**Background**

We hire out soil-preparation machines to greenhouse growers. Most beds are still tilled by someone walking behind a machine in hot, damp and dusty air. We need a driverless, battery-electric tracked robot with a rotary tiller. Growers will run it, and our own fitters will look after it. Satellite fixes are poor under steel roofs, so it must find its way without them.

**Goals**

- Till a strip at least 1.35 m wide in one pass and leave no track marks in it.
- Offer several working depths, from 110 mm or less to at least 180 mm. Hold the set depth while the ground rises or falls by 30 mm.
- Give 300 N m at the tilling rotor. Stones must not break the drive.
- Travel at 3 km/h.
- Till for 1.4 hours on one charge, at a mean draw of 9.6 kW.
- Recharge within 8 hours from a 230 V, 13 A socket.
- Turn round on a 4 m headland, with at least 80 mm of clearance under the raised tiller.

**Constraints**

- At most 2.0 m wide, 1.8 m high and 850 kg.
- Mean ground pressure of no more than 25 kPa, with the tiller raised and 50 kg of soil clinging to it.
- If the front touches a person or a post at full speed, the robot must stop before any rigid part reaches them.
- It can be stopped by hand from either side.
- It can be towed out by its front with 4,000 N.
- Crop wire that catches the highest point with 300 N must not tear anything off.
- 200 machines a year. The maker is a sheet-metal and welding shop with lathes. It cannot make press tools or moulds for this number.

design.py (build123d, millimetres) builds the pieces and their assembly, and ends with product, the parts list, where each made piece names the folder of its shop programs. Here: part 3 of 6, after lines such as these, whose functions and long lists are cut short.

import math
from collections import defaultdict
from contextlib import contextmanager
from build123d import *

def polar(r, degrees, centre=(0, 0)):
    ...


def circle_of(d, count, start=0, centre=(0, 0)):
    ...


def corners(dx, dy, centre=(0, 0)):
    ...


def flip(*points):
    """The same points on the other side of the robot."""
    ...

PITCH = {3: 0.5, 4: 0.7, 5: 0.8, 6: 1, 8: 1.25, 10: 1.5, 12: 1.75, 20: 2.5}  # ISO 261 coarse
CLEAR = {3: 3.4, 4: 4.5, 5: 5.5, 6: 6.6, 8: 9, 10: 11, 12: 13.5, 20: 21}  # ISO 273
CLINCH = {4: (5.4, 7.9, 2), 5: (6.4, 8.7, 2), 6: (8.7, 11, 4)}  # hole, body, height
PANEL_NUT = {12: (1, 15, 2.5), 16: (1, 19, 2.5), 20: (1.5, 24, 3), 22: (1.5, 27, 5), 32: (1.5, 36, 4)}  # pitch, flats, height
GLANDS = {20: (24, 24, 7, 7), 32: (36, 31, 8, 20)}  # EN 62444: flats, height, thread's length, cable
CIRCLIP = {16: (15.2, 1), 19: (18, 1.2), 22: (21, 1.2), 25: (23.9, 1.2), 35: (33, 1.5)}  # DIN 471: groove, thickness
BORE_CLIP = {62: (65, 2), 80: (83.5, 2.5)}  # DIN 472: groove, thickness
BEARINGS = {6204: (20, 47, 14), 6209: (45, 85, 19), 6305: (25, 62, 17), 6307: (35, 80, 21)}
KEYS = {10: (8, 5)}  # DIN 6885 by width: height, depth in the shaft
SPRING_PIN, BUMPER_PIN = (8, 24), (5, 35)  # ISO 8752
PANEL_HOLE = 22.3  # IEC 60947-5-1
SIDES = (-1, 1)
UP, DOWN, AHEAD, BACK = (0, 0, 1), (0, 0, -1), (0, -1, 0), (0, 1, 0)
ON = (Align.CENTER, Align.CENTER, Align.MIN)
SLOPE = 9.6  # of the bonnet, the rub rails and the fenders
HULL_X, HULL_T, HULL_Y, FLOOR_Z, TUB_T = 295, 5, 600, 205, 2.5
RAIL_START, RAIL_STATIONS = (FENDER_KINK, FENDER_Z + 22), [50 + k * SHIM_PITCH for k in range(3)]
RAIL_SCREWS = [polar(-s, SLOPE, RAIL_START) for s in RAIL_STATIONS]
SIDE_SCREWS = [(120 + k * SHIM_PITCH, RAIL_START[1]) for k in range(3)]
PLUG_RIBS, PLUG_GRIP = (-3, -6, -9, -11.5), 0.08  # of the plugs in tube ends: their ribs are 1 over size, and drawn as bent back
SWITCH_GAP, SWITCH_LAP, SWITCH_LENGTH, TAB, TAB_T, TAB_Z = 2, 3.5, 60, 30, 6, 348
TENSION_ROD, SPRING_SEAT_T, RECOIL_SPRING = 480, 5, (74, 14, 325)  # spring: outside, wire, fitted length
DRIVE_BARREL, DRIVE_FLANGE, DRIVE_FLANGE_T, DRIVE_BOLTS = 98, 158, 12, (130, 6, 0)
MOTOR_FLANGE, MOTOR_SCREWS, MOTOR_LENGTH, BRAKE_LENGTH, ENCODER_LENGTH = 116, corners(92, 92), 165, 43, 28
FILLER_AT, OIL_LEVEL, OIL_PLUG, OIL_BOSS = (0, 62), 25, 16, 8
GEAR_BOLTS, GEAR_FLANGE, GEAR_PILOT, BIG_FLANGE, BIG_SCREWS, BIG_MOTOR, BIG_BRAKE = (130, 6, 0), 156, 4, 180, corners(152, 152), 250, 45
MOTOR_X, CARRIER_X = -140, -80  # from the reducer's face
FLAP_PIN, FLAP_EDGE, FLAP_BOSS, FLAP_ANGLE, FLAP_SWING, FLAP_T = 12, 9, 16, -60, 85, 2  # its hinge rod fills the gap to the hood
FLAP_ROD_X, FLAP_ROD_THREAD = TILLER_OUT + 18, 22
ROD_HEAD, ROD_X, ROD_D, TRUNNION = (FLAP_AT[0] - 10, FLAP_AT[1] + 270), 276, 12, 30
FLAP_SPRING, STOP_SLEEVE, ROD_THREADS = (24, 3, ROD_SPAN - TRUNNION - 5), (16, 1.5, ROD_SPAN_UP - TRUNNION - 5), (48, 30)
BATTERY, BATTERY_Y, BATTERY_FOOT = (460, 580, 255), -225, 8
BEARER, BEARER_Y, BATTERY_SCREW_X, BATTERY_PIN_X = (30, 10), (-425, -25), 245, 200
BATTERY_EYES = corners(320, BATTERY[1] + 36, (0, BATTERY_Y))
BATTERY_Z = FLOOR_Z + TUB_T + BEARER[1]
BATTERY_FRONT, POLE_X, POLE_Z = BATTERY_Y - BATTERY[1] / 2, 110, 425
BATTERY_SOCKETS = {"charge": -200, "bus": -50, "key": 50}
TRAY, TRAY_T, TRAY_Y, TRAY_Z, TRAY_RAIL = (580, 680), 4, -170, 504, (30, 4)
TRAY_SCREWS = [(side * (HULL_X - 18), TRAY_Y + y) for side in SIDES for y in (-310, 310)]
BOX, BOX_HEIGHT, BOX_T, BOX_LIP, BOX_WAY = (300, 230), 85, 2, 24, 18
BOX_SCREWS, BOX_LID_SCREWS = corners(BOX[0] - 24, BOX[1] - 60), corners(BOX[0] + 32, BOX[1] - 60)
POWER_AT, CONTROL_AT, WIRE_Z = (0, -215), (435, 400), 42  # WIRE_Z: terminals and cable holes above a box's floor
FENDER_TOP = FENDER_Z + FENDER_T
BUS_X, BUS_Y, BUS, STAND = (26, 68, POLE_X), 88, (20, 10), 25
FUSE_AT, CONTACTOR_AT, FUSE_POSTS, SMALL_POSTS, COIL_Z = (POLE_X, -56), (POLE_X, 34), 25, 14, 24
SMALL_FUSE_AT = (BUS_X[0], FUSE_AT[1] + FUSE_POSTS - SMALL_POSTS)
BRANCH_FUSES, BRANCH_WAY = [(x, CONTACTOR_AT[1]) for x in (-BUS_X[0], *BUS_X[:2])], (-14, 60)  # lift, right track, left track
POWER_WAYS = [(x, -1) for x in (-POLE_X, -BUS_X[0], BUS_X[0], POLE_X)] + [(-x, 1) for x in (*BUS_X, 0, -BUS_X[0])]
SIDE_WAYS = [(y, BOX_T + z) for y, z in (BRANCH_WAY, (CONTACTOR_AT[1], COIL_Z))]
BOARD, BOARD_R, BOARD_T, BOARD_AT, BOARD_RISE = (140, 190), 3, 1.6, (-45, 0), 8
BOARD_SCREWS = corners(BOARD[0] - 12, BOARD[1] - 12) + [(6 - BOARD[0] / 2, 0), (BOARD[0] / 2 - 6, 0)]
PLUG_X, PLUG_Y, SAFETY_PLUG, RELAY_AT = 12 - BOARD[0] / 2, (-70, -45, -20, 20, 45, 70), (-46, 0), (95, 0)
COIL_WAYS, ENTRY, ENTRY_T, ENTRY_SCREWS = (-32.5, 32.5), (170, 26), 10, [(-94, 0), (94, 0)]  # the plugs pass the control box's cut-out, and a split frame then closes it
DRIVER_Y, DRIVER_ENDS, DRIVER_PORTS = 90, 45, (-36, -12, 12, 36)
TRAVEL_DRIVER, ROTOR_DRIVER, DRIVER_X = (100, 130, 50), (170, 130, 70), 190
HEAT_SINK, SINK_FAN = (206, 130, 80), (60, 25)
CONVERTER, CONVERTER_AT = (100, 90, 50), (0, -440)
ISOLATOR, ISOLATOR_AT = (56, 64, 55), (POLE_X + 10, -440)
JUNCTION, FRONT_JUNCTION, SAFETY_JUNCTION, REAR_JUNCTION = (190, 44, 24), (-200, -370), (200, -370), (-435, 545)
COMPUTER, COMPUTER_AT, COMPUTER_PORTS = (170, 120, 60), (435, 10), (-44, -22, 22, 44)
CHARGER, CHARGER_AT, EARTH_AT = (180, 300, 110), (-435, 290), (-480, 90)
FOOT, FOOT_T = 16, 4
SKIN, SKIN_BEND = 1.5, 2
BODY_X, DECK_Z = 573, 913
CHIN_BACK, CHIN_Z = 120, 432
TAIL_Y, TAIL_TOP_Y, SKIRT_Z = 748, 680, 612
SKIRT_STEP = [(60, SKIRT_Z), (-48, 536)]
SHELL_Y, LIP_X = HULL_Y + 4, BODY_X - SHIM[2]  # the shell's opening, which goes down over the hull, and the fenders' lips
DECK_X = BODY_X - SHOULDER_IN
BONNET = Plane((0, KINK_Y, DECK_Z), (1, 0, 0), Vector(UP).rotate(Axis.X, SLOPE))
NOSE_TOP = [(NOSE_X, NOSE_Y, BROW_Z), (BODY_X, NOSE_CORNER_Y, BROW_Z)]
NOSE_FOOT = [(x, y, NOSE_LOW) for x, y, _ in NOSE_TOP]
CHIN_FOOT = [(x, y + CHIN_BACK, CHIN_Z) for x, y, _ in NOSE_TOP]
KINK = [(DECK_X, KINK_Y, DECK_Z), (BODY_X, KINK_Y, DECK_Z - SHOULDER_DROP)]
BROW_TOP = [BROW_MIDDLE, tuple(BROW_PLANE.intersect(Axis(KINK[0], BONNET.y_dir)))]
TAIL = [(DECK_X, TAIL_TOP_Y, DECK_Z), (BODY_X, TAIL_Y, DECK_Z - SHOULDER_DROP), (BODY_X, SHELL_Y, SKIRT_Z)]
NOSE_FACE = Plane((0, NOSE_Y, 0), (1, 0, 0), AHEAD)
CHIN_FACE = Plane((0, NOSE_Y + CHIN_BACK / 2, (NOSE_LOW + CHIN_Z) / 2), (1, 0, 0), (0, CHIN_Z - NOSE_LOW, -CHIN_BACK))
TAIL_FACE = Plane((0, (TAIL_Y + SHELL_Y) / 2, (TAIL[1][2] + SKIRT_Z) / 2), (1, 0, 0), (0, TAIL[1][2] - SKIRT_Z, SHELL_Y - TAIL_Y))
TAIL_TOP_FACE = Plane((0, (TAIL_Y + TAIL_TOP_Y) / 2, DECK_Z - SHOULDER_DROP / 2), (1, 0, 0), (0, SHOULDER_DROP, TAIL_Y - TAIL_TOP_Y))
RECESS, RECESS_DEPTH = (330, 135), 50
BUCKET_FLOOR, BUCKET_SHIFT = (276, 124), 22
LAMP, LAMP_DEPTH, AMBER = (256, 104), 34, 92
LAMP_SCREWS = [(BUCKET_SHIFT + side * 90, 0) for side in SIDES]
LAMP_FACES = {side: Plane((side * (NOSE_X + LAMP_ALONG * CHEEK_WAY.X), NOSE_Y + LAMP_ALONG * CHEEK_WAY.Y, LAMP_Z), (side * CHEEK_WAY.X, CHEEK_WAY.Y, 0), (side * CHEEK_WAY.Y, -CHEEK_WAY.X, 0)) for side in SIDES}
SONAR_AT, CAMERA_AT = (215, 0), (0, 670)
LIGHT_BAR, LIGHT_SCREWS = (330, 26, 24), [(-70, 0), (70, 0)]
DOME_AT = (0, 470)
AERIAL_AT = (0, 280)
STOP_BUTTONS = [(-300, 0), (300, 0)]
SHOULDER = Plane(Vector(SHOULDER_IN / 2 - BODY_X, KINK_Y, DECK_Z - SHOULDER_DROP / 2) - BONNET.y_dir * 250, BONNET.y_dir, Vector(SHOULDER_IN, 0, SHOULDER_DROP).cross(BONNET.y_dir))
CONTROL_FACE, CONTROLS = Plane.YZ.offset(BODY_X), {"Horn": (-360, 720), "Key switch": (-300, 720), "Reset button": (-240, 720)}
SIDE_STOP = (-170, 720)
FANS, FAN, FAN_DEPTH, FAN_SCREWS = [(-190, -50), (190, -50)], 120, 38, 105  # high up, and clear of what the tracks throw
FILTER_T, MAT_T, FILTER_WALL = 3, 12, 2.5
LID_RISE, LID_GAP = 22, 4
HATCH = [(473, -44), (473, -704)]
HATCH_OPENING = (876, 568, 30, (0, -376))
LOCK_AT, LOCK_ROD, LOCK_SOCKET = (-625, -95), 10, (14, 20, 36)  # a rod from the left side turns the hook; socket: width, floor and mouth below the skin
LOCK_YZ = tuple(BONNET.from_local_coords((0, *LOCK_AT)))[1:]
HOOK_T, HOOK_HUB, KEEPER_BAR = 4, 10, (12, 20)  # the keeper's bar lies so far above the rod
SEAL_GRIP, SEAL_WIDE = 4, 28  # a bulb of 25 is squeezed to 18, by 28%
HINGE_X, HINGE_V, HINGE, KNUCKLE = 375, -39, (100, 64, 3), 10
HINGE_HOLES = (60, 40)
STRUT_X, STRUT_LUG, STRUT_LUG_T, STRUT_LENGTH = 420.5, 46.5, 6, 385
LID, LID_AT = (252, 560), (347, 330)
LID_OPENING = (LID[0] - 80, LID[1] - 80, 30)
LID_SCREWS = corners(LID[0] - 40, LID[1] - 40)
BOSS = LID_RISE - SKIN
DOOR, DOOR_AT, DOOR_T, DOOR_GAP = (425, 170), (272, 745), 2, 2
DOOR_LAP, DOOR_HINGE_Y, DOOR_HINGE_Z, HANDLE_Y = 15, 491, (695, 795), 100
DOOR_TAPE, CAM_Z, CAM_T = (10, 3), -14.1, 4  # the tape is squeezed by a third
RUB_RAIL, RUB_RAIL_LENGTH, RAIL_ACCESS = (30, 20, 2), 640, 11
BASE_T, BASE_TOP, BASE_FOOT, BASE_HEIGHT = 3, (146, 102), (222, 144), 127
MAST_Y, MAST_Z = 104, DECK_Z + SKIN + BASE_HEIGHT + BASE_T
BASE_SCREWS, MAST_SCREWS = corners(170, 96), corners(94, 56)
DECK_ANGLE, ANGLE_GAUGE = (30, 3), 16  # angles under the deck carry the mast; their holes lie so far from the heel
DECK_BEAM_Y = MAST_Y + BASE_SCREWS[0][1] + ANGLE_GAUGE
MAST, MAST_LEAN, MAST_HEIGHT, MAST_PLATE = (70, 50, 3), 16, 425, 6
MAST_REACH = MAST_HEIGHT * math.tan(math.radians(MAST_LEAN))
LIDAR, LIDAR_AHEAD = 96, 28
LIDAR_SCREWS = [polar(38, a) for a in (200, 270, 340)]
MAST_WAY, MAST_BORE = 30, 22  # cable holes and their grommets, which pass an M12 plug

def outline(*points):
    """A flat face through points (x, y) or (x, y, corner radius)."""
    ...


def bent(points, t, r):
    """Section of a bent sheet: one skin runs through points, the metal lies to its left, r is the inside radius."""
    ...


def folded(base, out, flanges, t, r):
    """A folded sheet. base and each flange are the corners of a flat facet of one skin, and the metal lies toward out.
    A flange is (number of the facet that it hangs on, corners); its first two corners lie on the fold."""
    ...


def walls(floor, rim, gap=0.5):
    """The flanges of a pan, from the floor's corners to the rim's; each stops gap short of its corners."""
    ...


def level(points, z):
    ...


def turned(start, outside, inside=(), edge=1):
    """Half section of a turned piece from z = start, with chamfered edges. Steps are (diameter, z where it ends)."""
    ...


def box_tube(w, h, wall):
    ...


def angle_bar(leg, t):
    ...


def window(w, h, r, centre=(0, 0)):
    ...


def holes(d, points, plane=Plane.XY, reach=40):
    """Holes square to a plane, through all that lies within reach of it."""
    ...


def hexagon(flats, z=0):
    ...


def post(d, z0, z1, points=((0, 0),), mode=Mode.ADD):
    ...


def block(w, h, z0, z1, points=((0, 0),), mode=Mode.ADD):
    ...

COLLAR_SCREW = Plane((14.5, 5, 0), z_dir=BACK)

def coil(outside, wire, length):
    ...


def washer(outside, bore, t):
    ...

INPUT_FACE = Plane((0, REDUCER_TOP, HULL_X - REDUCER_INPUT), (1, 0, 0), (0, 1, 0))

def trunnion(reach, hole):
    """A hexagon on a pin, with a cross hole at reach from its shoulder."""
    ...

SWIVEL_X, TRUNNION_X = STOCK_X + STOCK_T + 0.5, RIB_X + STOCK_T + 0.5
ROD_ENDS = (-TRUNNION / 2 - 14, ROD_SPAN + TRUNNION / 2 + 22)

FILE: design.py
def make_trunnion():
    return trunnion(ROD_X - TRUNNION_X, ROD_D)


def make_spring_rod():
    with BuildPart() as rod:  # M12 at both ends
        revolve(turned(ROD_ENDS[0], [(ROD_D, ROD_ENDS[1])]), Axis.Z)
    return rod.part


def make_stop_sleeve():
    return coil(*STOP_SLEEVE)


def make_flap_spring():
    return coil(*FLAP_SPRING)


def make_washer():
    return washer(24, 13, 2.5)


# ======== Battery and electrics


def feet(size, at=(0, 0), turn=0):
    return [polar(side * (size[0] + FOOT) / 2, turn, at) for side in SIDES]


def footed(size, r=6):
    """The case of a bought unit, with a foot for one M5 screw at each end."""
    with BuildPart() as case:
        extrude(window(*size[:2], r), size[2])
        extrude(window(size[0] + 2 * FOOT, min(size[1] - 2 * r - 2, 40), 4), FOOT_T)
        holes(CLEAR[5], feet(size))
    return case.part


def ribs(size, count):
    with Locations((0, 0, size[2])), GridLocations(size[0] / (count + 1), 0, count, 1):
        Box(size[0] / (count + 1) - 4, size[1], 16, mode=Mode.SUBTRACT)


def sockets(d, face, points, length=12):
    with Locations(*[face.location * Pos(*p) for p in points]):
        Cylinder(d / 2, length, align=ON)


TRAY_UNITS = [("Travel controller", TRAVEL_DRIVER, (-DRIVER_X, DRIVER_Y), 0), ("Travel controller", TRAVEL_DRIVER, (DRIVER_X, DRIVER_Y), 0), ("Heat sink", HEAT_SINK, (0, DRIVER_Y), 0),
              ("Converter", CONVERTER, CONVERTER_AT, 0), ("Isolator", ISOLATOR, ISOLATOR_AT, 0), ("Junction block", JUNCTION, FRONT_JUNCTION, 90), ("Junction block", JUNCTION, SAFETY_JUNCTION, 90)]
FENDER_UNITS = [("Computer", COMPUTER, COMPUTER_AT, 0), ("Charger", CHARGER, CHARGER_AT, 0), ("Junction block", JUNCTION, REAR_JUNCTION, 0)]
FUSE, SMALL_FUSE, CONTACTOR, RELAY = (70, 30, 34), (44, 22, 34), (44, 52, 34), (100, 70, 45)
POWER_UNITS = [("Fuse", FUSE, FUSE_AT, 90), ("Converter fuse", SMALL_FUSE, SMALL_FUSE_AT, 90), *[("Contactor", CONTACTOR, at, 90) for at in (CONTACTOR_AT, *flip(CONTACTOR_AT))],
               *[(name, SMALL_FUSE, at, 90) for name, at in zip(("Lift fuse", "Travel fuse", "Travel fuse"), BRANCH_FUSES)]]
POWER_NUTS = [p for _, *unit in POWER_UNITS for p in feet(*unit)]
TRAY_NUTS = [p for _, *unit in TRAY_UNITS for p in feet(*unit)] + [(POWER_AT[0] + x, POWER_AT[1] + y) for x, y in BOX_SCREWS]
FENDER_NUTS = [EARTH_AT] + [p for _, *unit in FENDER_UNITS for p in feet(*unit)] + [(CONTROL_AT[0] + y, CONTROL_AT[1] + x) for x, y in BOX_SCREWS + feet(RELAY, RELAY_AT, 90)]

PORTS = [(-84 + 21 * k, 0) for k in range(9)]
STANDS = [(side * (a + b) / 2, BUS_Y) for side in SIDES for a, b in zip(BUS_X, BUS_X[1:])]  # clear of lugs that are 22 wide


def make_battery():
    with BuildPart() as pack:
        extrude(window(*BATTERY[:2], 8, (0, BATTERY_Y)), BATTERY[2] - 25)
        extrude(Pos(0, 0, BATTERY[2] - 25) * window(BATTERY[0] + 4, BATTERY[1] + 4, 10, (0, BATTERY_Y)), 25)
        block(2 * BATTERY_SCREW_X + 24, BEARER[0], 0, BATTERY_FOOT, [(0, y) for y in BEARER_Y])
        holes(CLEAR[10], [(side * BATTERY_SCREW_X, y) for side in SIDES for y in BEARER_Y])
        sockets(26, Plane.XZ.offset(-BATTERY_FRONT), [(x, POLE_Z - BATTERY_Z) for x in (-POLE_X, POLE_X)], 10)  # touch-proof
        sockets(14, Plane.XZ.offset(-BATTERY_FRONT), [(x, POLE_Z - BATTERY_Z) for x in BATTERY_SOCKETS.values()], 10)
        holes(SPRING_PIN[0] + 0.5, [(BATTERY_PIN_X, y) for y in BEARER_Y], reach=16)
        for x, y in BATTERY_EYES:  # for a hoist's hooks
            extrude(Plane.YZ.offset(x) * window(40, 44, 8, (y, BATTERY[2] - 50)), 3, both=True)
            holes(22, [(y, BATTERY[2] - 50)], Plane.YZ.offset(x), 5)
    return pack.part


def make_battery_bearer():
    with BuildPart() as bar:
        Box(2 * HULL_X - 20, *BEARER, align=ON)
        holes(10, [(side * BATTERY_SCREW_X, 0) for side in SIDES])
        holes(SPRING_PIN[0], [(BATTERY_PIN_X, 0)])
    return bar.part


def make_tray_rail():
    with BuildPart() as rail:
        extrude(angle_bar(*TRAY_RAIL), TRAY[1] / 2, both=True)
        holes(5, [(HULL_X - x, y - TRAY_Y) for x, y in TRAY_SCREWS[2:]], Plane.XZ)
    return rail.part


def make_tray():
    with BuildPart() as tray:  # also the cooling plate of the travel controllers and the converter
        extrude(window(*TRAY, 15, (0, TRAY_Y)), TRAY_T)
        holes(CLEAR[5] + 0.5, TRAY_SCREWS)
        holes(CLINCH[5][0], TRAY_NUTS)
        holes(12, [(POWER_AT[0] + x, POWER_AT[1] + y) for x, y in STANDS + POWER_NUTS])
    return tray.part


def open_box():
    floor, rim = level(corners(*BOX), BOX_T), level(corners(*BOX), BOX_HEIGHT)
    lips = [(wall, [(side * (BOX[0] / 2 + out), y * (BOX[1] / 2 - 0.5), BOX_HEIGHT) for out, y in ((0, -1), (0, 1), (BOX_LIP, 1), (BOX_LIP, -1))]) for wall, side in ((1, -1), (3, 1))]
    with BuildPart() as box:
        add(folded(floor, DOWN, walls(floor, rim) + lips, BOX_T, SKIN_BEND))
        holes(CLINCH[4][0], BOX_LID_SCREWS, Plane.XY.offset(BOX_HEIGHT), 5)
        holes(CLEAR[5], BOX_SCREWS)
    return box.part


def make_power_box():
    with BuildPart() as box:
        add(open_box())
        for x, side in POWER_WAYS:
            holes(BOX_WAY, [(x, BOX_T + WIRE_Z)], Plane.XZ.offset(-side * BOX[1] / 2), 5)
        holes(BOX_WAY, SIDE_WAYS, Plane.YZ, BOX[0] / 2 + 5)
        holes(CLEAR[6], STANDS)
        holes(CLINCH[5][0], POWER_NUTS)
    return box.part


ENTRY_FACE = Plane((-BOX[0] / 2 - BOX_T, 0, BOX_T + WIRE_Z), BACK, (-1, 0, 0))


def make_control_box():
    with BuildPart() as box:
        add(open_box())
        extrude(ENTRY_FACE * window(*ENTRY, 4), -5, mode=Mode.SUBTRACT)
        holes(CLEAR[4], ENTRY_SCREWS, ENTRY_FACE, 5)
        holes(4.2, [(BOARD_AT[0] + x, y) for x, y in BOARD_SCREWS])
        holes(CLEAR[5], feet(RELAY, RELAY_AT, 90))
    return box.part


def make_cable_entry():
    with BuildPart() as frame:  # its two halves and their slit rubber inserts are drawn as one
        extrude(window(ENTRY[0] + 34, ENTRY[1] + 16, 5), ENTRY_T)
        holes(10, [(y, 0) for y in (*PLUG_Y, SAFETY_PLUG[1], *COIL_WAYS)])
        holes(CLEAR[4], ENTRY_SCREWS)
    return frame.part


def make_box_lid():
    with BuildPart() as lid:
        extrude(window(BOX[0] + 2 * BOX_LIP, BOX[1] + 2 * BOX_T, 4), BOX_T)
        holes(CLEAR[4], BOX_LID_SCREWS)
    return lid.part


def make_busbar():
    with BuildPart() as bar:
        block(BUS_X[-1] - BUS_X[0] + 22, BUS[0], 0, BUS[1], [((BUS_X[0] + BUS_X[-1]) / 2, 0)])
        holes(8, [(x, 0) for x in BUS_X])
        holes(CLEAR[6], [(x, 0) for x, _ in STANDS[2:]])
    return bar.part


def make_insulator():
    with BuildPart() as stand:
        extrude(hexagon(19), STAND)
        holes(6, [(0, 0)], reach=9)
        holes(6, [(0, 0)], Plane.XY.offset(STAND), 9)
    return stand.part


def make_control_board():
    with BuildPart() as board:
        extrude(window(*BOARD, BOARD_R), BOARD_T)
        holes(3.2, BOARD_SCREWS)
    return board.part


def make_standoff():
    return washer(4.2, 3, BOARD_RISE)


def fuse_holder(size, posts):
    with BuildPart() as holder:
        add(footed(size, 3))
        post(10, size[2], WIRE_Z + 8, [(-posts, 0), (posts, 0)])
        block(1.2 * posts, 0.6 * size[1], size[2], size[2] + 9)
    return holder.part


def make_fuse():
    return fuse_holder(FUSE, FUSE_POSTS)


def make_converter_fuse():
    return fuse_holder(SMALL_FUSE, SMALL_POSTS)


def make_lift_fuse():
    return make_converter_fuse()


def make_travel_fuse():
    return make_converter_fuse()


def make_contactor():
    with BuildPart() as contactor:
        add(footed(CONTACTOR, 12))
        post(10, CONTACTOR[2], WIRE_Z + 8, [(-SMALL_POSTS, 0), (SMALL_POSTS, 0)])
    return contactor.part


def make_safety_relay():
    with BuildPart() as relay:
        add(footed(RELAY, 2))
        block(80, 12, RELAY[2], RELAY[2] + 10, [(0, 25)])  # terminals
    return relay.part


def controller(size):
    with BuildPart() as case:
        add(footed(size))
        block(2 * BUS_X[0] + 24, 26, size[2], size[2] + 14, [(0, -DRIVER_ENDS)])  # touch-proof supply plug
        block(50, 26, size[2], size[2] + 14, [(0, DRIVER_ENDS)])  # motor plug
        post(14, size[2], size[2] + 10, [(x, 0) for x in DRIVER_PORTS])  # bus in and out, encoder, brake
    return case.part


def make_travel_controller():
    return controller(TRAVEL_DRIVER)


def make_rotor_controller():
    return controller(ROTOR_DRIVER)


def make_heat_sink():
    (width, length, high), (fan, deep) = HEAT_SINK, SINK_FAN
    rear, fans = Plane.XZ.offset(-length / 2), [(x, high / 2 - 3) for x in (-fan, 0, fan)]
    with BuildPart() as sink:  # its fans blow forward through its channels; their rotors are not drawn
        add(footed(HEAT_SINK, 2))
        with Locations((0, 0, 7)), GridLocations(10, 0, 17, 1):
            Box(8, length, fan, align=ON, mode=Mode.SUBTRACT)
        extrude(rear * window(3 * fan, fan, 3, fans[1]), -deep)
        holes(fan - 3, fans, rear.offset(-deep / 2), deep / 2)
        holes(5, feet(ROTOR_DRIVER), Plane.XY.offset(high), 10)
    return sink.part


def make_converter():
    with BuildPart() as case:
        add(footed(CONVERTER))
        sockets(10, Plane.XZ.offset(-CONVERTER[1] / 2 - 12), [(side * BUS_X[0], BOX_T + WIRE_Z) for side in SIDES])  # touch-proof
        post(14, CONVERTER[2], CONVERTER[2] + 10, [(BUS_X[0], 0)])  # fused outlet
    return case.part


def make_isolator():
    with BuildPart() as switch:
        add(footed(ISOLATOR))
        post(44, ISOLATOR[2], ISOLATOR[2] + 6)
        block(10, 56, ISOLATOR[2] + 6, ISOLATOR[2] + 24)
        sockets(12, Plane.XZ.offset(-ISOLATOR[1] / 2 - 12), [(POLE_X - ISOLATOR_AT[0], BOX_T + WIRE_Z)], ISOLATOR[1] + 24)  # shrouded terminals
    return switch.part


def make_junction_block():
    with BuildPart() as junction:
        add(footed(JUNCTION))
        post(14, JUNCTION[2], JUNCTION[2] + 10, PORTS)  # M12 sockets
    return junction.part


def make_computer():
    with BuildPart() as case:
        add(footed(COMPUTER))
        ribs(COMPUTER, 11)
        sockets(14, Plane.YZ.offset(-COMPUTER[0] / 2 - 12), [(y, 34) for y in COMPUTER_PORTS])
        sockets(14, Plane.XZ.offset(-COMPUTER[1] / 2 - 12), [(-PLUG_Y[0], BOX_T + WIRE_Z)])
    return case.part


def make_charger():
    inlet = (-70, DOOR_AT[1] - FENDER_TOP)
    with BuildPart() as case:
        add(footed(CHARGER))
        ribs(CHARGER, 11)
        extrude(Plane.YZ.offset(-CHARGER[0] / 2) * window(70, 70, 6, inlet), 60)
        sockets(46, Plane.YZ.offset(-CHARGER[0] / 2 - 25), [inlet], 25)  # mains inlet, level with the middle of the door
        sockets(20, Plane.XZ.offset(CHARGER[1] / 2), [(50, 50)])
        sockets(14, Plane.XZ.offset(-CHARGER[1] / 2 - 12), [(0, 90)])  # bus
    return case.part


# ======== Shell


def three_facets(upper, lower):
    """A band across the nose: its middle facet and the two that are folded back."""
    wing = [upper[0], lower[0], lower[1], upper[1]]
    return folded([upper[0], lower[0], *flip(lower[0], upper[0])], AHEAD, [(0, wing), (0, flip(*wing))], SKIN, SKIN_BEND)


def make_deck():
    top = Plane.XY.offset(DECK_Z)
    with BuildPart() as deck:
        add(folded([KINK[0], TAIL[0], *flip(TAIL[0], KINK[0])], UP, [(0, [*flip(KINK[0]), KINK[0], *BROW_TOP[::-1], *flip(*BROW_TOP)])], SKIN, SKIN_BEND))
        extrude(BONNET * window(*HATCH_OPENING), 5, both=True, mode=Mode.SUBTRACT)
        for at in (LID_AT, *flip(LID_AT)):
            extrude(top * window(*LID_OPENING, at), 5, both=True, mode=Mode.SUBTRACT)
        holes(CLEAR[6], [(x, MAST_Y + y) for x, y in BASE_SCREWS], top)
        holes(MAST_WAY, [(0, MAST_Y)], top)
        holes(16.5, [DOME_AT, AERIAL_AT], top)
    return deck.part


def make_deck_beam():
    with BuildPart() as beam:
        extrude(angle_bar(*DECK_ANGLE), DECK_X - 5, both=True)
        holes(CLEAR[6], [(ANGLE_GAUGE, x) for x, _ in BASE_SCREWS[:2]], Plane.XZ)
    return beam.part


def make_deck_rail():
    with BuildPart() as rail:
        extrude(angle_bar(*DECK_ANGLE), TAIL_TOP_Y - 3 - DECK_BEAM_Y)
        holes(CLEAR[6], [(ANGLE_GAUGE, MAST_Y + BASE_SCREWS[2][1] - DECK_BEAM_Y)], Plane.XZ)
    return rail.part


def make_keeper():
    (low, sill), top = KEEPER_BAR, LID_RISE - LOCK_AT[1]
    with BuildPart() as keeper:  # hangs from the hatch; the hook passes through its window
        with BuildSketch():
            add(outline((-16, low, 4), (16, low, 4), (40, top), (-40, top)))
            add(window(18, 22, 2, (0, sill + 11)), mode=Mode.SUBTRACT)
        extrude(amount=HOOK_T / 2, both=True)
    return keeper.part


def make_lock_bracket():
    top = -LOCK_AT[1]
    with BuildPart() as bracket:  # reaches from under the deck to the lock's rod
        extrude(outline((-20, -14, 14), (24, -14, 10), (-52, top), (-122, top)), HOOK_T)
        holes(LOCK_ROD + 0.4, [(0, 0)])
    return bracket.part


def shell_side():
    seam = Vector(0, 0.4, 0)  # the two shoulders are welded together here
    wall = [NOSE_TOP[1], KINK[1], *TAIL[1:], *[(BODY_X, *p) for p in SKIRT_STEP], (BODY_X, -SHELL_Y, CHIN_Z), CHIN_FOOT[1], NOSE_FOOT[1]]
    front = [NOSE_TOP[1], *[Vector(p) - seam.rotate(Axis.X, SLOPE) for p in KINK[::-1]], BROW_TOP[1]]
    rear = [TAIL[1], *[Vector(p) + seam for p in KINK[::-1]], TAIL[0]]
    face = Plane.YZ.offset(BODY_X)
    with BuildPart() as side:
        add(folded(wall, X_AXIS, [(0, front), (0, rear)], SKIN, SKIN_BEND))
        extrude(face * window(DOOR[0] - 2 * DOOR_LAP, DOOR[1] - 2 * DOOR_LAP, 10, DOOR_AT), 5, both=True, mode=Mode.SUBTRACT)
        with BuildSketch(face):
            with Locations(*SIDE_SCREWS, *RAIL_SCREWS):
                SlotOverall(13, 7)
        extrude(amount=5, both=True, mode=Mode.SUBTRACT)
    return side.part


def make_left_side():
    with BuildPart() as side:
        add(shell_side())
        holes(PANEL_HOLE, [*CONTROLS.values(), SIDE_STOP, LOCK_YZ], CONTROL_FACE, 5)
    return side.part


def make_right_side():
    sheet = mirror(shell_side(), Plane.YZ)
    with BuildPart() as side:
        add(sheet)
        holes(PANEL_HOLE, [(0, 0)], SHOULDER, 5)
    return side.part


def make_nose():
    with BuildPart() as nose:
        add(three_facets(NOSE_TOP, NOSE_FOOT))
        for face in LAMP_FACES.values():
            extrude(face * window(*RECESS, 6), 5, both=True, mode=Mode.SUBTRACT)
            holes(16.5, [SONAR_AT], face)
        holes(32.5, [CAMERA_AT], NOSE_FACE)
    return nose.part


def make_brow():
    with BuildPart() as brow:
        add(three_facets(BROW_TOP, NOSE_TOP))
    return brow.part


def make_chin():
    with BuildPart() as chin:
        add(three_facets(NOSE_FOOT, CHIN_FOOT))
        holes(CLEAR[6], LIGHT_SCREWS, CHIN_FACE)
        holes(13, [(0, 0)], CHIN_FACE)
    return chin.part


def make_chin_floor():
    half = [*[p[:2] for p in CHIN_FOOT], (BODY_X + SKIN, CHIN_FOOT[1][1]), (BODY_X + SKIN, -SHELL_Y)]
    with BuildPart() as floor:
        with BuildSketch():
            add(outline(*half, *flip(*half[::-1])))
            with Locations((0, (CHIN_FOOT[0][1] - SHELL_Y) / 2 + 5)), GridLocations(14, 0, 27, 1):
                SlotOverall(60, 6, rotation=90, mode=Mode.SUBTRACT)  # cooling air leaves here
        extrude(amount=SKIN)
    return floor.part


def make_tail():
    with BuildPart() as tail:
        add(folded([*TAIL[1:], *flip(TAIL[2], TAIL[1])], BACK, [(0, [*flip(TAIL[1]), TAIL[1], TAIL[0], *flip(TAIL[0])])], SKIN, SKIN_BEND))
        with BuildSketch(TAIL_FACE):
            with Locations(*FANS), GridLocations(0, 10, 1, 9):
                SlotOverall(90, 6)  # fan grilles
        extrude(amount=5, both=True, mode=Mode.SUBTRACT)
        holes(CLEAR[4], [p for at in FANS for p in corners(FAN_SCREWS, FAN_SCREWS, at)], TAIL_FACE, 5)
        holes(PANEL_HOLE, STOP_BUTTONS, TAIL_TOP_FACE, 5)
    return tail.part


def make_lamp_bucket():
    floor = level(corners(*BUCKET_FLOOR, (BUCKET_SHIFT, 0)), -RECESS_DEPTH)
    with BuildPart() as bucket:
        add(folded(floor, DOWN, walls(floor, level(corners(RECESS[0] + 2, RECESS[1] + 2), 0)), SKIN, SKIN_BEND))
        holes(CLEAR[6], LAMP_SCREWS, Plane.XY.offset(-RECESS_DEPTH), 5)
        holes(17, [(BUCKET_SHIFT, 0)], Plane.XY.offset(-RECESS_DEPTH), 5)
    return bucket.part


def make_hatch():
    rim = [*HATCH, *flip(*HATCH[::-1])]
    with BuildPart() as hatch:
        add(folded(level(rim, LID_RISE), UP, walls(level(rim, LID_RISE), level(rim, LID_GAP)), SKIN, SKIN_BEND))
        holes(CLEAR[6], [p for side in SIDES for p in corners(*HINGE_HOLES, (side * HINGE_X, HINGE_V))[:2]])
    return hatch.part


def make_lid():
    rim = corners(*LID)
    with BuildPart() as lid:
        add(folded(level(rim, LID_RISE), UP, walls(level(rim, LID_RISE), level(rim, LID_GAP)), SKIN, SKIN_BEND))
        holes(CLEAR[6], LID_SCREWS)
    return lid.part


def make_boss():
    with BuildPart() as boss:
        post(16, 0, BOSS)
        Hole(6 / 2)
    return boss.part


def make_hinge_block():
    with BuildPart() as riser:
        Box(HINGE[0], 25, LID_RISE, align=ON)
        holes(6, [(side * HINGE_HOLES[0] / 2, 0) for side in SIDES])
    return riser.part


def make_strut_lug():
    with BuildPart() as lug:
        extrude(outline((-30, STRUT_LUG), (-10, -12, 8), (10, -12, 8), (30, STRUT_LUG)), STRUT_LUG_T)
        Hole(6 / 2)
    return lug.part


def make_door():
    with BuildPart() as door:
        extrude(window(*DOOR, 12, DOOR_AT), DOOR_T)
        holes(22.5, [(HANDLE_Y, DOOR_AT[1])])
    return door.part


def make_rub_rail():
    with BuildPart() as rail:
        extrude(box_tube(*RUB_RAIL), RUB_RAIL_LENGTH)
        stations = [(0, s) for s in RAIL_STATIONS]
        holes(CLEAR[6], stations, Plane.YZ)
        holes(RAIL_ACCESS, stations, Plane.YZ.offset(RUB_RAIL[0] / 2), 5)  # the screws pass through and clamp the inner wall
    return rail.part


def make_mast_base():
    top = level(corners(*BASE_TOP), BASE_HEIGHT)
    with BuildPart() as base:
        add(folded(top, UP, walls(top, level(corners(*BASE_FOOT), 0)), BASE_T, BASE_T))
        holes(CLINCH[6][0], MAST_SCREWS, Plane.XY.offset(BASE_HEIGHT), 5)
        holes(MAST_WAY + 8, [(0, 0)], Plane.XY.offset(BASE_HEIGHT), 5)
    return base.part


def make_mast_sole():
    size = [foot - (foot - top) * MAST_PLATE / BASE_HEIGHT for foot, top in zip(BASE_FOOT, BASE_TOP)]
    with BuildPart() as sole:
        extrude(window(*size, 3), MAST_PLATE)
        extrude(window(130, 90, 15), MAST_PLATE, mode=Mode.SUBTRACT)
        holes(6, BASE_SCREWS)
    return sole.part


def make_mast_foot():
    with BuildPart() as foot:
        extrude(window(114, 78, 10), MAST_PLATE)
        holes(CLEAR[6], MAST_SCREWS)
        holes(MAST_WAY, [(0, 0)])
    return foot.part


def make_mast_tube():
    length, ends = math.hypot(MAST_HEIGHT, MAST_REACH), Vector(UP).rotate(Axis.X, -MAST_LEAN)
    with BuildPart() as tube:
        extrude(box_tube(*MAST), length + MAST[1], both=True)
        split(bisect_by=Plane((0, 0, 0), z_dir=ends))
        split(bisect_by=Plane((0, 0, length), z_dir=-ends))
    return tube.part


def make_mast_head():
    with BuildPart() as head:
        extrude(outline(*[(*p, r) for p, r in zip(corners(LIDAR + 6, LIDAR + 16, (0, 5)), (50, 50, 14, 14))]), MAST_PLATE)
        holes(CLEAR[5], LIDAR_SCREWS)
        holes(MAST_WAY, [(0, LIDAR_AHEAD)])
    return head.part


def edge_seal(w, h, r, centre=(0, 0)):
    def band(inner, outer, z):
        return Pos(0, 0, z) * (window(w + 2 * outer, h + 2 * outer, r + outer, centre) - window(w + 2 * inner, h + 2 * inner, r + inner, centre))

    with BuildPart() as seal:  # its hollow bulb is drawn full, and as the lid squeezes it
        extrude(band(-3, SEAL_WIDE - 3, SEAL_GRIP), LID_RISE + SKIN / 2 - SEAL_GRIP)
        fillet(seal.edges().filter_by(Plane.XY), 8)
        extrude(band(-2, 6, -2), SEAL_GRIP + 10)
        extrude(band(0, 10, 0), SKIN, mode=Mode.SUBTRACT)  # grips the deck's edge
    return seal.part


def make_hatch_seal():
    return edge_seal(*HATCH_OPENING)


def make_lid_seal():
    return edge_seal(*LID_OPENING)


def make_door_seal():
    wide, thick = DOOR_TAPE
    with BuildPart() as tape:
        extrude(window(DOOR[0] - 6, DOOR[1] - 6, 2 * wide, DOOR_AT) - window(DOOR[0] - 6 - 2 * wide, DOOR[1] - 6 - 2 * wide, wide, DOOR_AT), thick)
    return tape.part


def hinge_leaf(way, knuckles):
    length, width, t = HINGE
    with BuildPart() as leaf:
        block(length, (width - KNUCKLE) / 2 - 0.5, 0, t, [(0, way * (width + KNUCKLE + 1) / 4)])
        block(length / 5 - 0.2, KNUCKLE, 0, t, [(k * length / 5, way * KNUCKLE / 2) for k in knuckles])
        with Locations(*[(k * length / 5, 0, KNUCKLE / 2) for k in knuckles]):
            Cylinder(KNUCKLE / 2, length / 5 - 0.2, rotation=(0, 90, 0))
        with Locations((0, 0, KNUCKLE / 2)):
            Cylinder(2.5 if way > 0 else 2.55, length - 1, rotation=(0, 90, 0), mode=Mode.ADD if way > 0 else Mode.SUBTRACT)
        holes(CLEAR[6], corners(*HINGE_HOLES))
    return leaf.part


def make_hatch_hinge():
    return hinge_leaf(1, (-2, 0, 2))


def make_hatch_hinge_leaf():
    return hinge_leaf(-1, (-1, 1))


def make_door_hinge():
    with BuildPart() as hinge:  # pin along y, 6 above the side
        block(18, 50, 0, 6, [(15.5, 0)])
        block(8, 12, 0, 6, [(4, -19), (4, 19)])
        with Locations((0, -19, 6), (0, 19, 6)):
            Cylinder(5.5, 12, rotation=(90, 0, 0))
        with Locations((0, 0, 6)):
            Cylinder(2.5, 48, rotation=(90, 0, 0))
    return hinge.part


def make_door_hinge_leaf():
    with BuildPart() as leaf:
        block(20, 50, DOOR_GAP + DOOR_T, 6, [(-17, 0)])
        block(8, 25.7, DOOR_GAP + DOOR_T, 6, [(-4, 0)])
        with Locations((0, 0, 6)):
            Cylinder(5.5, 25.7, rotation=(90, 0, 0))
            Cylinder(2.55, 30, rotation=(90, 0, 0), mode=Mode.SUBTRACT)
    return leaf.part


def make_latch_body():
    with BuildPart() as body:
        revolve(turned(-14, [(22, 0), (28, 4)], [(12.1, 4)], 0.5), Axis.Z)
    return body.part


def make_latch_handle():
    with BuildPart() as handle:
        extrude(Pos(0, 0, 4.1) * window(24, 120, 10), 9)
        fillet(handle.edges().group_by(Axis.Z)[-1], 3)
        post(12, CAM_Z, 5)
        block(8, 8, CAM_Z - CAM_T + 0.2, CAM_Z)
        holes(6, [(0, 0)], Plane.XY.offset(CAM_Z), 9)
    return handle.part


def make_latch_cam():
    reach, grip = 38, DOOR_T + DOOR_GAP + SKIN
    with BuildPart() as cam:  # bears at grip below the face that the latch sits on
        extrude(Plane.XZ * bent([(reach, -grip), (17, -grip), (17, CAM_Z), (-9, CAM_Z)], CAM_T, 1), 9, both=True)
        block(8.1, 8.1, CAM_Z - CAM_T, CAM_Z, mode=Mode.SUBTRACT)
        for side in SIDES:  # ramps, which draw the seal tight
            extrude(Plane.YZ.offset(23) * outline((side * 3, -grip), (side * 9, -grip), (side * 9, -grip - 2)), reach, mode=Mode.SUBTRACT)
    return cam.part


def make_lock_body():
    return make_latch_body()


# Along the hatch's lock, z runs outward from the left side's skin.
LOCK_SCREW, HOOK_Z = Plane((0, 0, -sum(LOCK_SOCKET[1:]) / 2), (0, 1, 0), (1, 0, 0)), -BODY_X - SKIN


def make_lock_insert():
    width, floor, mouth = LOCK_SOCKET
    with BuildPart() as insert:
        post(12, CAM_Z, 4)
        extrude(hexagon(8, -2), 6, mode=Mode.SUBTRACT)
        block(width, width, -mouth, CAM_Z)
        post(LOCK_ROD + 0.2, -mouth, -floor, mode=Mode.SUBTRACT)
        holes(CLEAR[4], [(0, 0)], LOCK_SCREW)
    return insert.part


def make_lock_rod():
    with BuildPart() as rod:
        post(LOCK_ROD, HOOK_Z - 6, -LOCK_SOCKET[1] - 0.5)
        holes(CLEAR[4], [(0, 0)], LOCK_SCREW)
    return rod.part


def make_lock_cam():
    r, jaw = HOOK_HUB, math.hypot(KEEPER_BAR[1], HOOK_T / 2)
    with BuildPart() as hook:  # its straight jaw draws the keeper down by 8 as it turns; let go, the seal lifts the hatch's rim for the fingers
        extrude(outline((-r, -r, r - 1), (26, -r, 12), (26, jaw + 11, 12), (-20, jaw + 11, 6), (-20, jaw, 2), (12, jaw, 3), (12, r, 3), (-r, r, r - 1)), HOOK_T / 2, both=True)
        holes(LOCK_ROD + 0.2, [(0, 0)])
    return hook.part


def strut_eye():
    with BuildPart() as eye:
        Cylinder(8, 10, rotation=(0, 90, 0))
        block(10, 12, 0, 20)
        holes(8.1, [(0, 0)], Plane.YZ)
    return eye.part


def make_gas_spring():
    with BuildPart() as tube:
        revolve(turned(20, [(18, 212)], [(0, 26), (8.2, 212)]), Axis.Z)
        add(strut_eye())
    return tube.part


def make_gas_spring_rod():
    with BuildPart() as rod:
        post(8, 20, 207)
        add(strut_eye())
    return rod.part


def make_shoulder_screw():
    with BuildPart() as screw:  # ISO 7379; its shoulder seats on z = 0
        revolve(turned(-9.5, [(6, 0), (7.98, 12), (13, 17.5)], edge=0.5), Axis.Z)
        extrude(hexagon(4, 14), 5, mode=Mode.SUBTRACT)
    return screw.part


def make_rail_plug():
    w, h, wall = RUB_RAIL
    with BuildPart() as plug:
        extrude(window(w, h, 2 * wall), 4)
        fillet(plug.edges().group_by(Axis.Z)[-1], 1.5)
        extrude(window(w - 2 * wall - 2.4, h - 2 * wall - 2.4, 1), -13)
        for z in PLUG_RIBS:
            extrude(Pos(0, 0, z) * window(w - 2 * wall + PLUG_GRIP, h - 2 * wall + PLUG_GRIP, wall + 0.2), 0.9)
    return plug.part


def make_lamp():
    with BuildPart() as lamp:
        extrude(window(*LAMP, 8, (BUCKET_SHIFT, 0)), LAMP_DEPTH)
        holes(6, LAMP_SCREWS, reach=14)
        post(16, -16, 0, [(BUCKET_SHIFT, 0)])  # keyed socket
    return lamp.part


def lamp_lens(width, x):
    with BuildPart() as lens:
        extrude(Pos(0, 0, LAMP_DEPTH) * window(width, LAMP[1] - 10, 6, (x, 0)), 8)
        fillet(lens.edges().group_by(Axis.Z)[-1], 3)
        with Locations((x, 0, LAMP_DEPTH + 8)), GridLocations(36, 38, int(width // 36), 2):
            Cone(14, 9, 2, align=ON)  # one optic for each diode
    return lens.part


def make_white_lens():
    return lamp_lens(LAMP[0] - AMBER - 14, BUCKET_SHIFT - AMBER / 2 - 2)


def make_amber_lens():
    return lamp_lens(AMBER, BUCKET_SHIFT + (LAMP[0] - AMBER) / 2 - 5)


def make_light_bar():
    length, width, high = LIGHT_BAR
    with BuildPart() as bar:
        Box(length, width, high, align=ON)
        fillet(bar.edges().group_by(Axis.Z)[-1], 6)
        holes(6, LIGHT_SCREWS, reach=14)
        post(12, -14, 0)  # keyed socket
    return bar.part


def make_front_camera():
    with BuildPart() as camera:
        revolve(turned(-28, [(14, -16), (32, 0), (66, 30)], [(0, 26), (52, 30)], 2), Axis.Z)
    return camera.part


def make_camera_glass():
    with BuildPart() as glass:
        post(51.8, 26, 40)
        fillet(glass.edges().sort_by(Axis.Z)[-1], 10)
    return glass.part


def make_sonar():
    with BuildPart() as sonar:
        revolve(turned(-32, [(10, -22), (16, 0), (25, 5)]), Axis.Z)
    return sonar.part


def make_dome_camera():
    with BuildPart() as dome:
        post(72, 0, 88)
        fillet(dome.edges().sort_by(Axis.Z)[-1], 32)
        post(16, -16, 0)
        holes(44, [(0, 44)], Plane.YZ.offset(36), 10)
    return dome.part


def make_dome_glass():
    with BuildPart() as glass:
        with BuildSketch(Plane.YZ.offset(26)):
            with Locations((0, 44)):
                Circle(22)
        extrude(amount=12)
        fillet(glass.edges().sort_by(Axis.X)[-1], 5)
    return glass.part


def make_aerial():
    with BuildPart() as aerial:
        post(90, 0, 32)
        fillet(aerial.edges().sort_by(Axis.Z)[-1], 18)
        post(16, -16, 0)
    return aerial.part


def make_lidar():
    with BuildPart() as base:
        revolve(turned(0, [(LIDAR, 30)], edge=2), Axis.Z)
        holes(5, LIDAR_SCREWS, reach=12)
        post(14, -10, 0, [(0, LIDAR_AHEAD)])  # keyed socket
    return base.part


def make_lidar_window():
    with BuildPart() as band:
        post(LIDAR - 6, 30, 72)
    return band.part


def make_lidar_cap():
    with BuildPart() as cap:
        post(LIDAR - 2, 72, 112)
        fillet(cap.edges().sort_by(Axis.Z)[-1], 26)
    return cap.part


def make_stop_button():
    with BuildPart() as body:
        revolve(turned(-13, [(22, 0), (29.5, 11)]), Axis.Z)
    return body.part


def make_stop_head():
    with BuildPart() as head:
        post(40, 20, 39)
        fillet(head.edges().sort_by(Axis.Z)[-1], 9.5)
        post(18, 11, 20)
    return head.part


def make_stop_contacts():
    with BuildPart() as contacts:
        block(29.5, 29.5, -19, -13)
        block(38, 9.7, -47, -19, [(0, -5), (0, 5)])
    return contacts.part


def panel_device(high):
    """The bezel, neck and contact block of a 22 mm panel unit."""
    revolve(turned(-13, [(22, 0), (29.5, high)]), Axis.Z)
    post(20, -47, -13)


def make_key_switch():
    with BuildPart() as switch:
        panel_device(11)
        extrude(Plane.XZ * window(22, 26, 8, (0, 20)), 1.2, both=True)
    return switch.part


def make_reset_button():
    with BuildPart() as button:
        panel_device(11)
        post(24, 9, 11, mode=Mode.SUBTRACT)
    return button.part


def make_horn():
    with BuildPart() as horn:
        panel_device(16)
        post(3, 13, 16, circle_of(14, 6), Mode.SUBTRACT)
    return horn.part


def make_fan():
    with BuildPart() as frame:
        extrude(window(FAN, FAN, 6), FAN_DEPTH)
        Hole(FAN / 2 - 2.2)
        post(54, FAN_DEPTH - 4.5, FAN_DEPTH)
        block(FAN - 2, 5, FAN_DEPTH - 4.5, FAN_DEPTH)
        block(5, FAN - 2, FAN_DEPTH - 4.5, FAN_DEPTH)
        holes(4.3, corners(FAN_SCREWS, FAN_SCREWS))
    return frame.part


def make_dust_filter():
    with BuildPart() as frame:
        extrude(window(FAN, FAN, 6), FILTER_T)
        Hole(FAN / 2 - 3)
        holes(CLEAR[4], corners(FAN_SCREWS, FAN_SCREWS))
    return frame.part


def make_filter_mat():
    with BuildPart() as mat:
        extrude(Pos(0, 0, FILTER_T) * window(FAN - 1, FAN - 1, 36), MAT_T)
    return mat.part


def make_filter_cover():
    top = FILTER_T + MAT_T
    with BuildPart() as cover:  # it pulls off by hand, to clean the mat
        extrude(window(FAN + 2 * FILTER_WALL, FAN + 2 * FILTER_WALL, 6 + FILTER_WALL), top + FILTER_WALL)
        extrude(window(FAN, FAN, 6), top, mode=Mode.SUBTRACT)
        with BuildSketch(Plane.XY.offset(top)):
            with GridLocations(0, 12, 1, 9):
                SlotOverall(104, 8)
        extrude(amount=FILTER_WALL, mode=Mode.SUBTRACT)
    return cover.part


def make_fan_rotor():
    with BuildPart() as rotor:
        post(54, 3, FAN_DEPTH - 4.5)
        with Locations((0, 0, FAN_DEPTH / 2 - 1)), PolarLocations(37, 5):
            Box(32, 36, 1.5, rotation=(40, 0, 0))
    return rotor.part


# ======== What each piece is

S235, S355, DC01, C45, CRMO = "mild steel S235", "structural steel S355", "steel DC01", "steel C45", "alloy steel 42CrMo4"
STAINLESS, ALU_SHEET, ALU_BAR, IRON = "stainless steel 304", "aluminium 5052-H32", "aluminium 6061-T6", "ductile iron"

RED, DARK_RED, BLACK, GREY, ZINC = "#d0243a paint", "#8a2a2e paint", "#1c1e20 paint", "#55544f paint", "zinc steel"
PIECES = {}


def made(material, finish, *names, **more):
    for name in names:
        PIECES[name] = {"folder": name.lower().replace(" ", "_"), "material": material, "finish": finish, **more}


def bought(name, sold_as, material, finish, grams, **more):
    PIECES[name] = {"bought": sold_as, "material": material, "finish": finish, "grams": grams, **more}
    return name


def threads(d, z0, z1, points=((0, 0),), male=False, pitch=None):
    return [{"male": male, "d": d, "pitch": pitch or PITCH[d], "from": [*p, z0], "to": [*p, z1]} for p in points]


STANDARDS = {"Bolt": "ISO4017", "Cap screw": "ISO4762", "Button screw": "ISO7380", "Nut": "ISO4032", "Thin nut": "ISO4035", "Lock nut": "ISO10511", "Clinch nut": "CLINCH"}


def fastener(kind, d, length=None):
    size = f"M{d}x{length}" if length else f"M{d}"
    PIECES[f"{kind} {size}"] = {"bought": f"{STANDARDS[kind]} {size}", "finish": ZINC}
    return f"{kind} {size}"


def panel_nut(d):
    pitch, flats, high = PANEL_NUT[d]
    return bought(f"Panel nut M{d}", f"hex lock nut M{d}x{pitch}, {flats} across flats, {high} high", "brass", "nickel", round(0.0085 * high * (0.87 * flats**2 - 0.79 * d**2), 1), threads=threads(d, 0, high, pitch=pitch))


def circlip(d):
    return bought(f"Circlip {d}", f"shaft circlip DIN 471 {d} x {CIRCLIP[d][1]}", "spring steel", "blackened steel", round(d * d / 300, 1), flexible=True)


def bore_circlip(d):
    return bought(f"Bore circlip {d}", f"bore circlip DIN 472 {d} x {BORE_CLIP[d][1]}", "spring steel", "blackened steel", round(d * d / 280))


def rings(number):
    bore, outside, width = BEARINGS[number]
    grams = 0.0048 * (outside**2 - bore**2) * width
    sold_as = f"BEARING {number}" if number == 6204 else f"deep groove ball bearing {number}, sealed, {bore} x {outside} x {width}"
    return [bought(f"{ring} ring {number}", sold_as, "bearing steel 100Cr6", "ground steel", round(grams * share)) for ring, share in (("Inner", 0.3), ("Outer", 0.7))]


def shaft_seal(shaft, outside, width):
    return bought(f"Shaft seal {shaft}x{outside}x{width}", f"rotary shaft seal {shaft} x {outside} x {width}, type AS, nbr", "rubber NBR", "black rubber", round(0.0017 * (outside**2 - shaft**2) * width))


def key(width, length):
    return bought(f"Key {width}x{length}", f"parallel key DIN6885 A {width} x {KEYS[width][0]} x {length}, steel C45", C45, "bright steel", round(0.0074 * width * KEYS[width][0] * length))


def grommet(hole, bore, t):
    return bought(f"Grommet {hole}x{bore}x{t}", f"rubber grommet for a {hole} mm hole, {hole} x {bore}, {t} mm panel", "rubber", "black rubber", round(hole / 6))


def gland(d):
    return bought(f"Gland M{d}", f"brass cable gland M{d} x 1.5, IP68", "brass", "nickel", round(d * d / 8), threads=threads(d, 0, -GLANDS[d][2], male=True, pitch=1.5))


made(S355, BLACK, "Hull side", "Cross member", "Member end", "Tie", "Draw bar")
made(S235, BLACK, "Tub", "Nose box", "Switch tab")
made(DC01, BLACK, "Left fender", "Right fender", "Nose cover", "Cover cheek")
made(S355, "#77787a paint", "Tow plate")
made(STAINLESS, "brushed stainless steel", "Nose guard", "Bumper", "Push rod")
made("acetal (POM)", "black plastic", "Push guide")
made(S235, ZINC, "Switch flag")
made(STAINLESS, "stainless steel", "Bumper spring")
bought("Bumper plug", "ribbed end plug for tube 35 x 2", "polyethylene", "white plastic", 6)
bought("Clamp collar", "slit clamping collar 20 x 40 x 15, stainless, M6", STAINLESS, "stainless steel", 100,
       threads=[{"male": False, "d": 6, "pitch": PITCH[6], "from": list(COLLAR_SCREW.offset(-6).origin), "to": list(COLLAR_SCREW.offset(-18).origin)}])
bought("Spring pin", "slotted spring pin ISO 8752 8 x 24, stainless", "stainless steel 420", "stainless steel", 6)
bought("Bumper pin", "slotted spring pin ISO 8752 5 x 35, stainless", "stainless steel 420", "stainless steel", 3.3)
bought("Bumper switch", "inductive safety switch M12, range 4, two outputs, 24 V, IP67", "brass", "nickel", 40, threads=threads(12, 0, SWITCH_LENGTH - 12, male=True, pitch=1))

bought("Track", "rubber track 230 x 72 x 43, steel cord and crosspieces", "rubber NR", "#2b2e2e rubber", 40000)
made(S355, BLACK, "Beam side", "Beam roof", "Bulkhead", "Beam pad", "Fork leg", "Fork bridge", "Drive housing")
made(ALU_SHEET, GREY, "Track guard")
made(C45, BLACK, "Sprocket")
made(IRON, BLACK, "Roller")
made(IRON, GREY, "Front idler", "Rear idler")
made(C45, ZINC, "Axle", "Axle spacer", "Fork spacer", "Slider", "Sprocket hub")
made(S355, ZINC, "Spring seat", "End washer")
made(S355, "blackened steel", "Cone spacer")
made(CRMO, "blackened steel", "Drive shaft")
made("spring steel", BLACK, "Recoil spring")
PIECES["Tension rod"] = {"bought": f"ROD M20x{TENSION_ROD}", "finish": ZINC}
for name, grams in (("Taper cup", 139), ("Taper cone", 281)):
    bought(name, "taper roller bearing 30208, 40 x 80 x 19.75", "bearing steel 100Cr6", "ground steel", grams)
REDUCER = "bevel-helical reducer 47:1, 400 N m, hollow shaft 35, sealed"
bought("Travel reducer", REDUCER, "aluminium", "#8d949b paint", 5800, threads=threads(10, HULL_X, HULL_X - 21, circle_of(*DRIVE_BOLTS))
       + [{"male": False, "d": 8, "pitch": PITCH[8], "from": list(INPUT_FACE.from_local_coords((*p, 0))), "to": list(INPUT_FACE.from_local_coords((*p, -16)))} for p in MOTOR_SCREWS])
bought("Travel reducer output", REDUCER, "steel", "steel", 2600)
bought("Travel reducer input", REDUCER, "steel", "steel", 450)
TRAVEL_MOTOR = "brushless motor 72 V 1500 W, 3000 rpm, 4.8 N m, with 24 V spring brake 8 N m and encoder; brake with locking hand lever and lever switch"
for name, material, finish, grams in (("Travel motor", "aluminium, steel and copper", BLACK, 4600), ("Travel motor rotor", "steel", "steel", 2200), ("Travel brake", "steel", ZINC, 1500), ("Travel encoder", "aluminium", "black plastic", 150)):
    bought(name, TRAVEL_MOTOR, material, finish, grams)

made(S355, BLACK, "Rock shaft", "Rock journal", "Pivot housing", "Lift arm", "Crank", "Lug")
made(S355, RED, "Top lug")
made(DC01, BLACK, "Actuator cover")
made(S235, BLACK, "Cable eye")
made(CRMO, ZINC, "Actuator pin", "Top pin", "Hitch pin")
bought("Top link", "turnbuckle top link M20 with lock nuts, eyes 19 x 25, 280 to 380 long", "steel", ZINC, 1450)
bought("Pivot bush", "flanged sintered bush 25 x 32 x 25, flange 39 x 3.5", "sintered bronze SINT-A50, oil-soaked", "bronze", 61)
bought("Actuator boot", "rubber bellows grommet for a 100 mm hole and a 56 mm tube, 2 mm panel", "rubber EPDM", "black rubber", 35, flexible=True)
bought("Boot clamp", "stepless ear clamp (hose clip) 60 x 7, stainless", STAINLESS, "stainless steel", 7)
ACTUATOR = "self-locking screw actuator 72 V 400 W, 8000 N, 15 mm/s, stroke 175, with motor driver, potentiometer and limit switches, IP66"
bought("Actuator", ACTUATOR, "aluminium", "aluminium", 6200)
bought("Actuator rod", ACTUATOR, "stainless steel", "chrome", 1400)

made(S355, RED, "Hood", "Hood end", "Headstock plate", "Headstock bar", "Cross tube", "Left case side", "Right case side", "Share seat")
made(S235, RED, "Case rim", "Case band", "Case lid", "Filler boss", "Oil boss", "Adjuster boss", "Curtain strip")
made(S355, DARK_RED, "Free side plate", "Socket arm", "Leg socket", "Depth leg", "Flap", "Flap rib", "Flap ear", "Hub cap")
made(S235, DARK_RED, "Leg cap", "Leg boss")
made(DC01, DARK_RED, "Leg head")
made("wear steel 450 HB", DARK_RED, "Skid")
made("wear steel 450 HB", BLACK, "Share")
made("rubber NR", "#2e2c2c rubber", "Curtain")
made("rubber NBR", "black rubber", "Case gasket")
made("card", "card", "Hub gasket", "Input gasket", "Reducer gasket")
made(S235, ZINC, "Stop sleeve", "Leg sleeve")
made(S355, BLACK, "Rotor tube", "Blade flange", "Free stub", "Drive hub", "Free hub", "Input housing")
made(C45, BLACK, "Rotor sleeve")
made(CRMO, BLACK, "Left blade", "Right blade")
made(CRMO, "blackened steel", "Drive stub", "Cross shaft")
made(S355, "blackened steel", "Input spacer", "Rotor spacer", "Slipper spacer")
made(S355, DARK_RED, "Flap rod", threads=[end for side in SIDES for end in threads(FLAP_PIN, side * FLAP_ROD_X, side * (FLAP_ROD_X - FLAP_ROD_THREAD), male=True)])
made(C45, "blackened steel", "Chain slipper")
made("spring steel", BLACK, "Flap spring")
made(C45, ZINC, "Swivel")
made(C45, ZINC, "Trunnion", threads=[{"male": False, "d": ROD_D, "pitch": PITCH[ROD_D], "from": [0, -TRUNNION / 2, ROD_X - TRUNNION_X], "to": [0, TRUNNION / 2, ROD_X - TRUNNION_X]}])
made(S355, ZINC, "Spring rod", threads=threads(ROD_D, ROD_ENDS[0], ROD_ENDS[0] + ROD_THREADS[0], male=True) + threads(ROD_D, ROD_ENDS[1], ROD_ENDS[1] - ROD_THREADS[1], male=True))
PIECES["Washer"] = {"bought": "ISO7089 M12", "finish": ZINC}
bought("Cassette seal", "cassette shaft seal 45 x 70 x 10 for tillage bearings, nbr", "rubber NBR", "black rubber", 60)
bought("End cover", "rubber-coated sealing end cap 62 x 7, nbr", "rubber NBR", "black rubber", 25)
bought("Chain", "roller chain 16B-1, simplex, 42 pitches", "steel", "grey steel", 2880)
bought("Rotor sprocket", "sprocket 16B-1, 17 hardened teeth, splined hub NF E 22-141 50 x 38 x 1.25", C45, "steel", 2150)
bought("Input sprocket", "sprocket 16B-1, 10 hardened teeth, splined hub NF E 22-141 30 x 22 x 1.25", C45, "steel", 810)
bought("Filler plug", "breather plug M22x1.5 with sealing ring", S235, ZINC, 76, threads=threads(22, 0, -14, male=True, pitch=1.5))
bought("Oil plug", "hexagon socket pipe plug DIN 906 M16x1.5", S235, ZINC, 13, threads=threads(OIL_PLUG, 0, -OIL_BOSS, male=True, pitch=1.5))
PLANETARY = "planetary reducer 8:1, 350 N m, with overload slip clutch, hollow shaft NF E 22-141 30 x 22 x 1.25, sealed"
bought("Rotor reducer", PLANETARY, "steel and aluminium", "#8d949b paint", 8500, threads=threads(10, 0, -20, circle_of(*GEAR_BOLTS)))
bought("Rotor reducer output", PLANETARY, "steel", "steel", 1800)
bought("Rotor reducer input", PLANETARY, "steel", "steel", 800)
TILLER_MOTOR = "brushless motor 72 V 8000 W, 3000 rpm, 25.5 N m, with 24 V spring brake 16 N m and encoder, IP67"
bought("Tiller motor", TILLER_MOTOR, "aluminium, steel and copper", "aluminium", 15000, threads=threads(10, MOTOR_X, MOTOR_X - 16, BIG_SCREWS))
bought("Tiller motor rotor", TILLER_MOTOR, "steel", "steel", 8000)
bought("Tiller brake", TILLER_MOTOR, "steel", ZINC, 2400)
bought("Tiller encoder", TILLER_MOTOR, "aluminium", "black plastic", 150)

made(S235, BLACK, "Battery bearer", "Tray rail")
made(ALU_SHEET, "aluminium", "Tray", "Power box", "Control box", "Box lid", "Shim")
made("copper", "tin", "Busbar")
made("FR4", "green", "Control board")
PIECES["Standoff"] = {"bought": f"STANDOFF M3x{BOARD_RISE}"}
bought("Battery", "LiFePO4 battery pack 76.8 V 200 Ah, with protection (BMS), CAN, key input, thermistors, fuse and lifting eyes, IP67", "cells in a steel case", "#3a4a5c paint", 112000)
bought("Insulator", "busbar stand-off insulator 25 high, M6", "polyester, glass-filled", "red plastic", 24, threads=threads(6, 0, 9) + threads(6, STAND, STAND - 9))
bought("Fuse", "bolt-down fuse 250 A 125 V in its holder", "PBT V0", "white plastic", 160)
bought("Converter fuse", "bolt-down fuse 16 A 125 V in its holder", "PBT V0", "white plastic", 60)
bought("Lift fuse", "bolt-down fuse 10 A 125 V in its holder", "PBT V0", "white plastic", 60)
bought("Travel fuse", "bolt-down fuse 63 A 125 V in its holder", "PBT V0", "white plastic", 60)
bought("Contactor", "sealed contactor 250 A with precharge and mirror contact, coil 24 V 4 W", "PBT V0", "black plastic", 380)
bought("Safety relay", "two-channel safety relay 24 V 3 W, four outputs, cross-fault test, feedback loop and monitored reset", "PA6 V0", "yellow plastic", 280)
bought("Travel controller", "motor controller 72 V, 80 A peak, CAN, two-channel torque-off, brake output with current check, IP65", "aluminium", "dark grey paint", 1000)
bought("Rotor controller", "motor controller 72 V, 300 A peak, CAN, two-channel torque-off, brake and fan outputs, IP65", "aluminium", "dark grey paint", 2600)
bought("Heat sink", "hollow-fin heat sink 206 x 130 x 80 with three fans, 24 V 9 W, 0.08 K/W", "aluminium", "aluminium", 2900, threads=threads(5, HEAT_SINK[2], HEAT_SINK[2] - 10, feet(ROTOR_DRIVER)))
bought("Cable entry", "split cable entry frame for nine plugged leads, cut-out 170 x 26, IP54", "PA6", "black plastic", 90)
bought("Converter", "isolated DC-DC converter 72 V to 24 V, 15 A, IP67", "aluminium", "aluminium", 900)
bought("Isolator", "battery isolator switch 300 A, surface mounted", "PBT V0", "red plastic", 300)
bought("Junction block", "junction block with nine M12 sockets, 24 V, IP67", "PBT", "grey plastic", 260)
bought("Computer", "navigation computer with inertial sensor, GNSS, UWB and radio stop receivers, 24 V 30 W", "aluminium", "dark grey paint", 1400)
bought("Charger", "on-board battery charger 87.6 V 30 A, with CAN and fused mains inlet, IP67", "aluminium", "aluminium", 5200)

made(DC01, RED, "Deck", "Left side", "Right side", "Nose", "Brow", "Chin", "Chin floor", "Tail", "Lamp bucket", "Hatch", "Door")
made(ALU_SHEET, RED, "Lid")
made(S235, RED, "Boss", "Hinge block", "Strut lug", "Keeper", "Lock bracket", "Deck beam", "Deck rail", "Mast base", "Mast sole")
made("aluminium 6063-T6", "#d9b4b0 paint", "Rub rail")
made(ALU_BAR, BLACK, "Mast foot", "Mast tube", "Mast head")
bought("Hatch seal", "push-on edge seal with sponge bulb 25, EPDM, ring of 2.85 m", "rubber EPDM", "black rubber", 480)
bought("Lid seal", "push-on edge seal with sponge bulb 25, EPDM, ring of 1.25 m", "rubber EPDM", "black rubber", 210)
bought("Door seal", "self-adhesive EPDM foam tape 10 x 3", "foam", "black rubber", 5)
bought("Dust filter", "base frame of a fan filter 120 x 120", "PP", "black plastic", 15)
bought("Filter mat", "washable filter mat 119 x 119 x 12", "foam", "black rubber", 5)
bought("Filter cover", "snap-on louvred cover of a fan filter 120 x 120", "PP", "black plastic", 35)
for name in ("Hatch hinge", "Hatch hinge leaf"):
    bought(name, "stainless butt hinge 100 x 64 x 3, four holes for M6", STAINLESS, "stainless steel", 95)
for name, grams in (("Door hinge", 68), ("Door hinge leaf", 32)):
    bought(name, "cranked weld-on hinge 50 x 52, steel", S235, BLACK, grams)
LATCH = "quarter-turn latch M22 with bar handle and spring detent"
bought("Latch body", LATCH, "zinc die-cast", "chrome", 35, threads=threads(22, 0, -14, male=True, pitch=1.5))
bought("Latch handle", LATCH, "zinc die-cast", "chrome", 150, threads=threads(6, CAM_Z - CAM_T + 0.2, CAM_Z + 9))
bought("Latch cam", "cranked cam 38 for a quarter-turn latch, 8 square", "steel", ZINC, 28)
LOCK = "quarter-turn latch M22 for an 8 mm hexagon key, with spring detent, sealing ring and socket for a 10 mm rod, IP65"
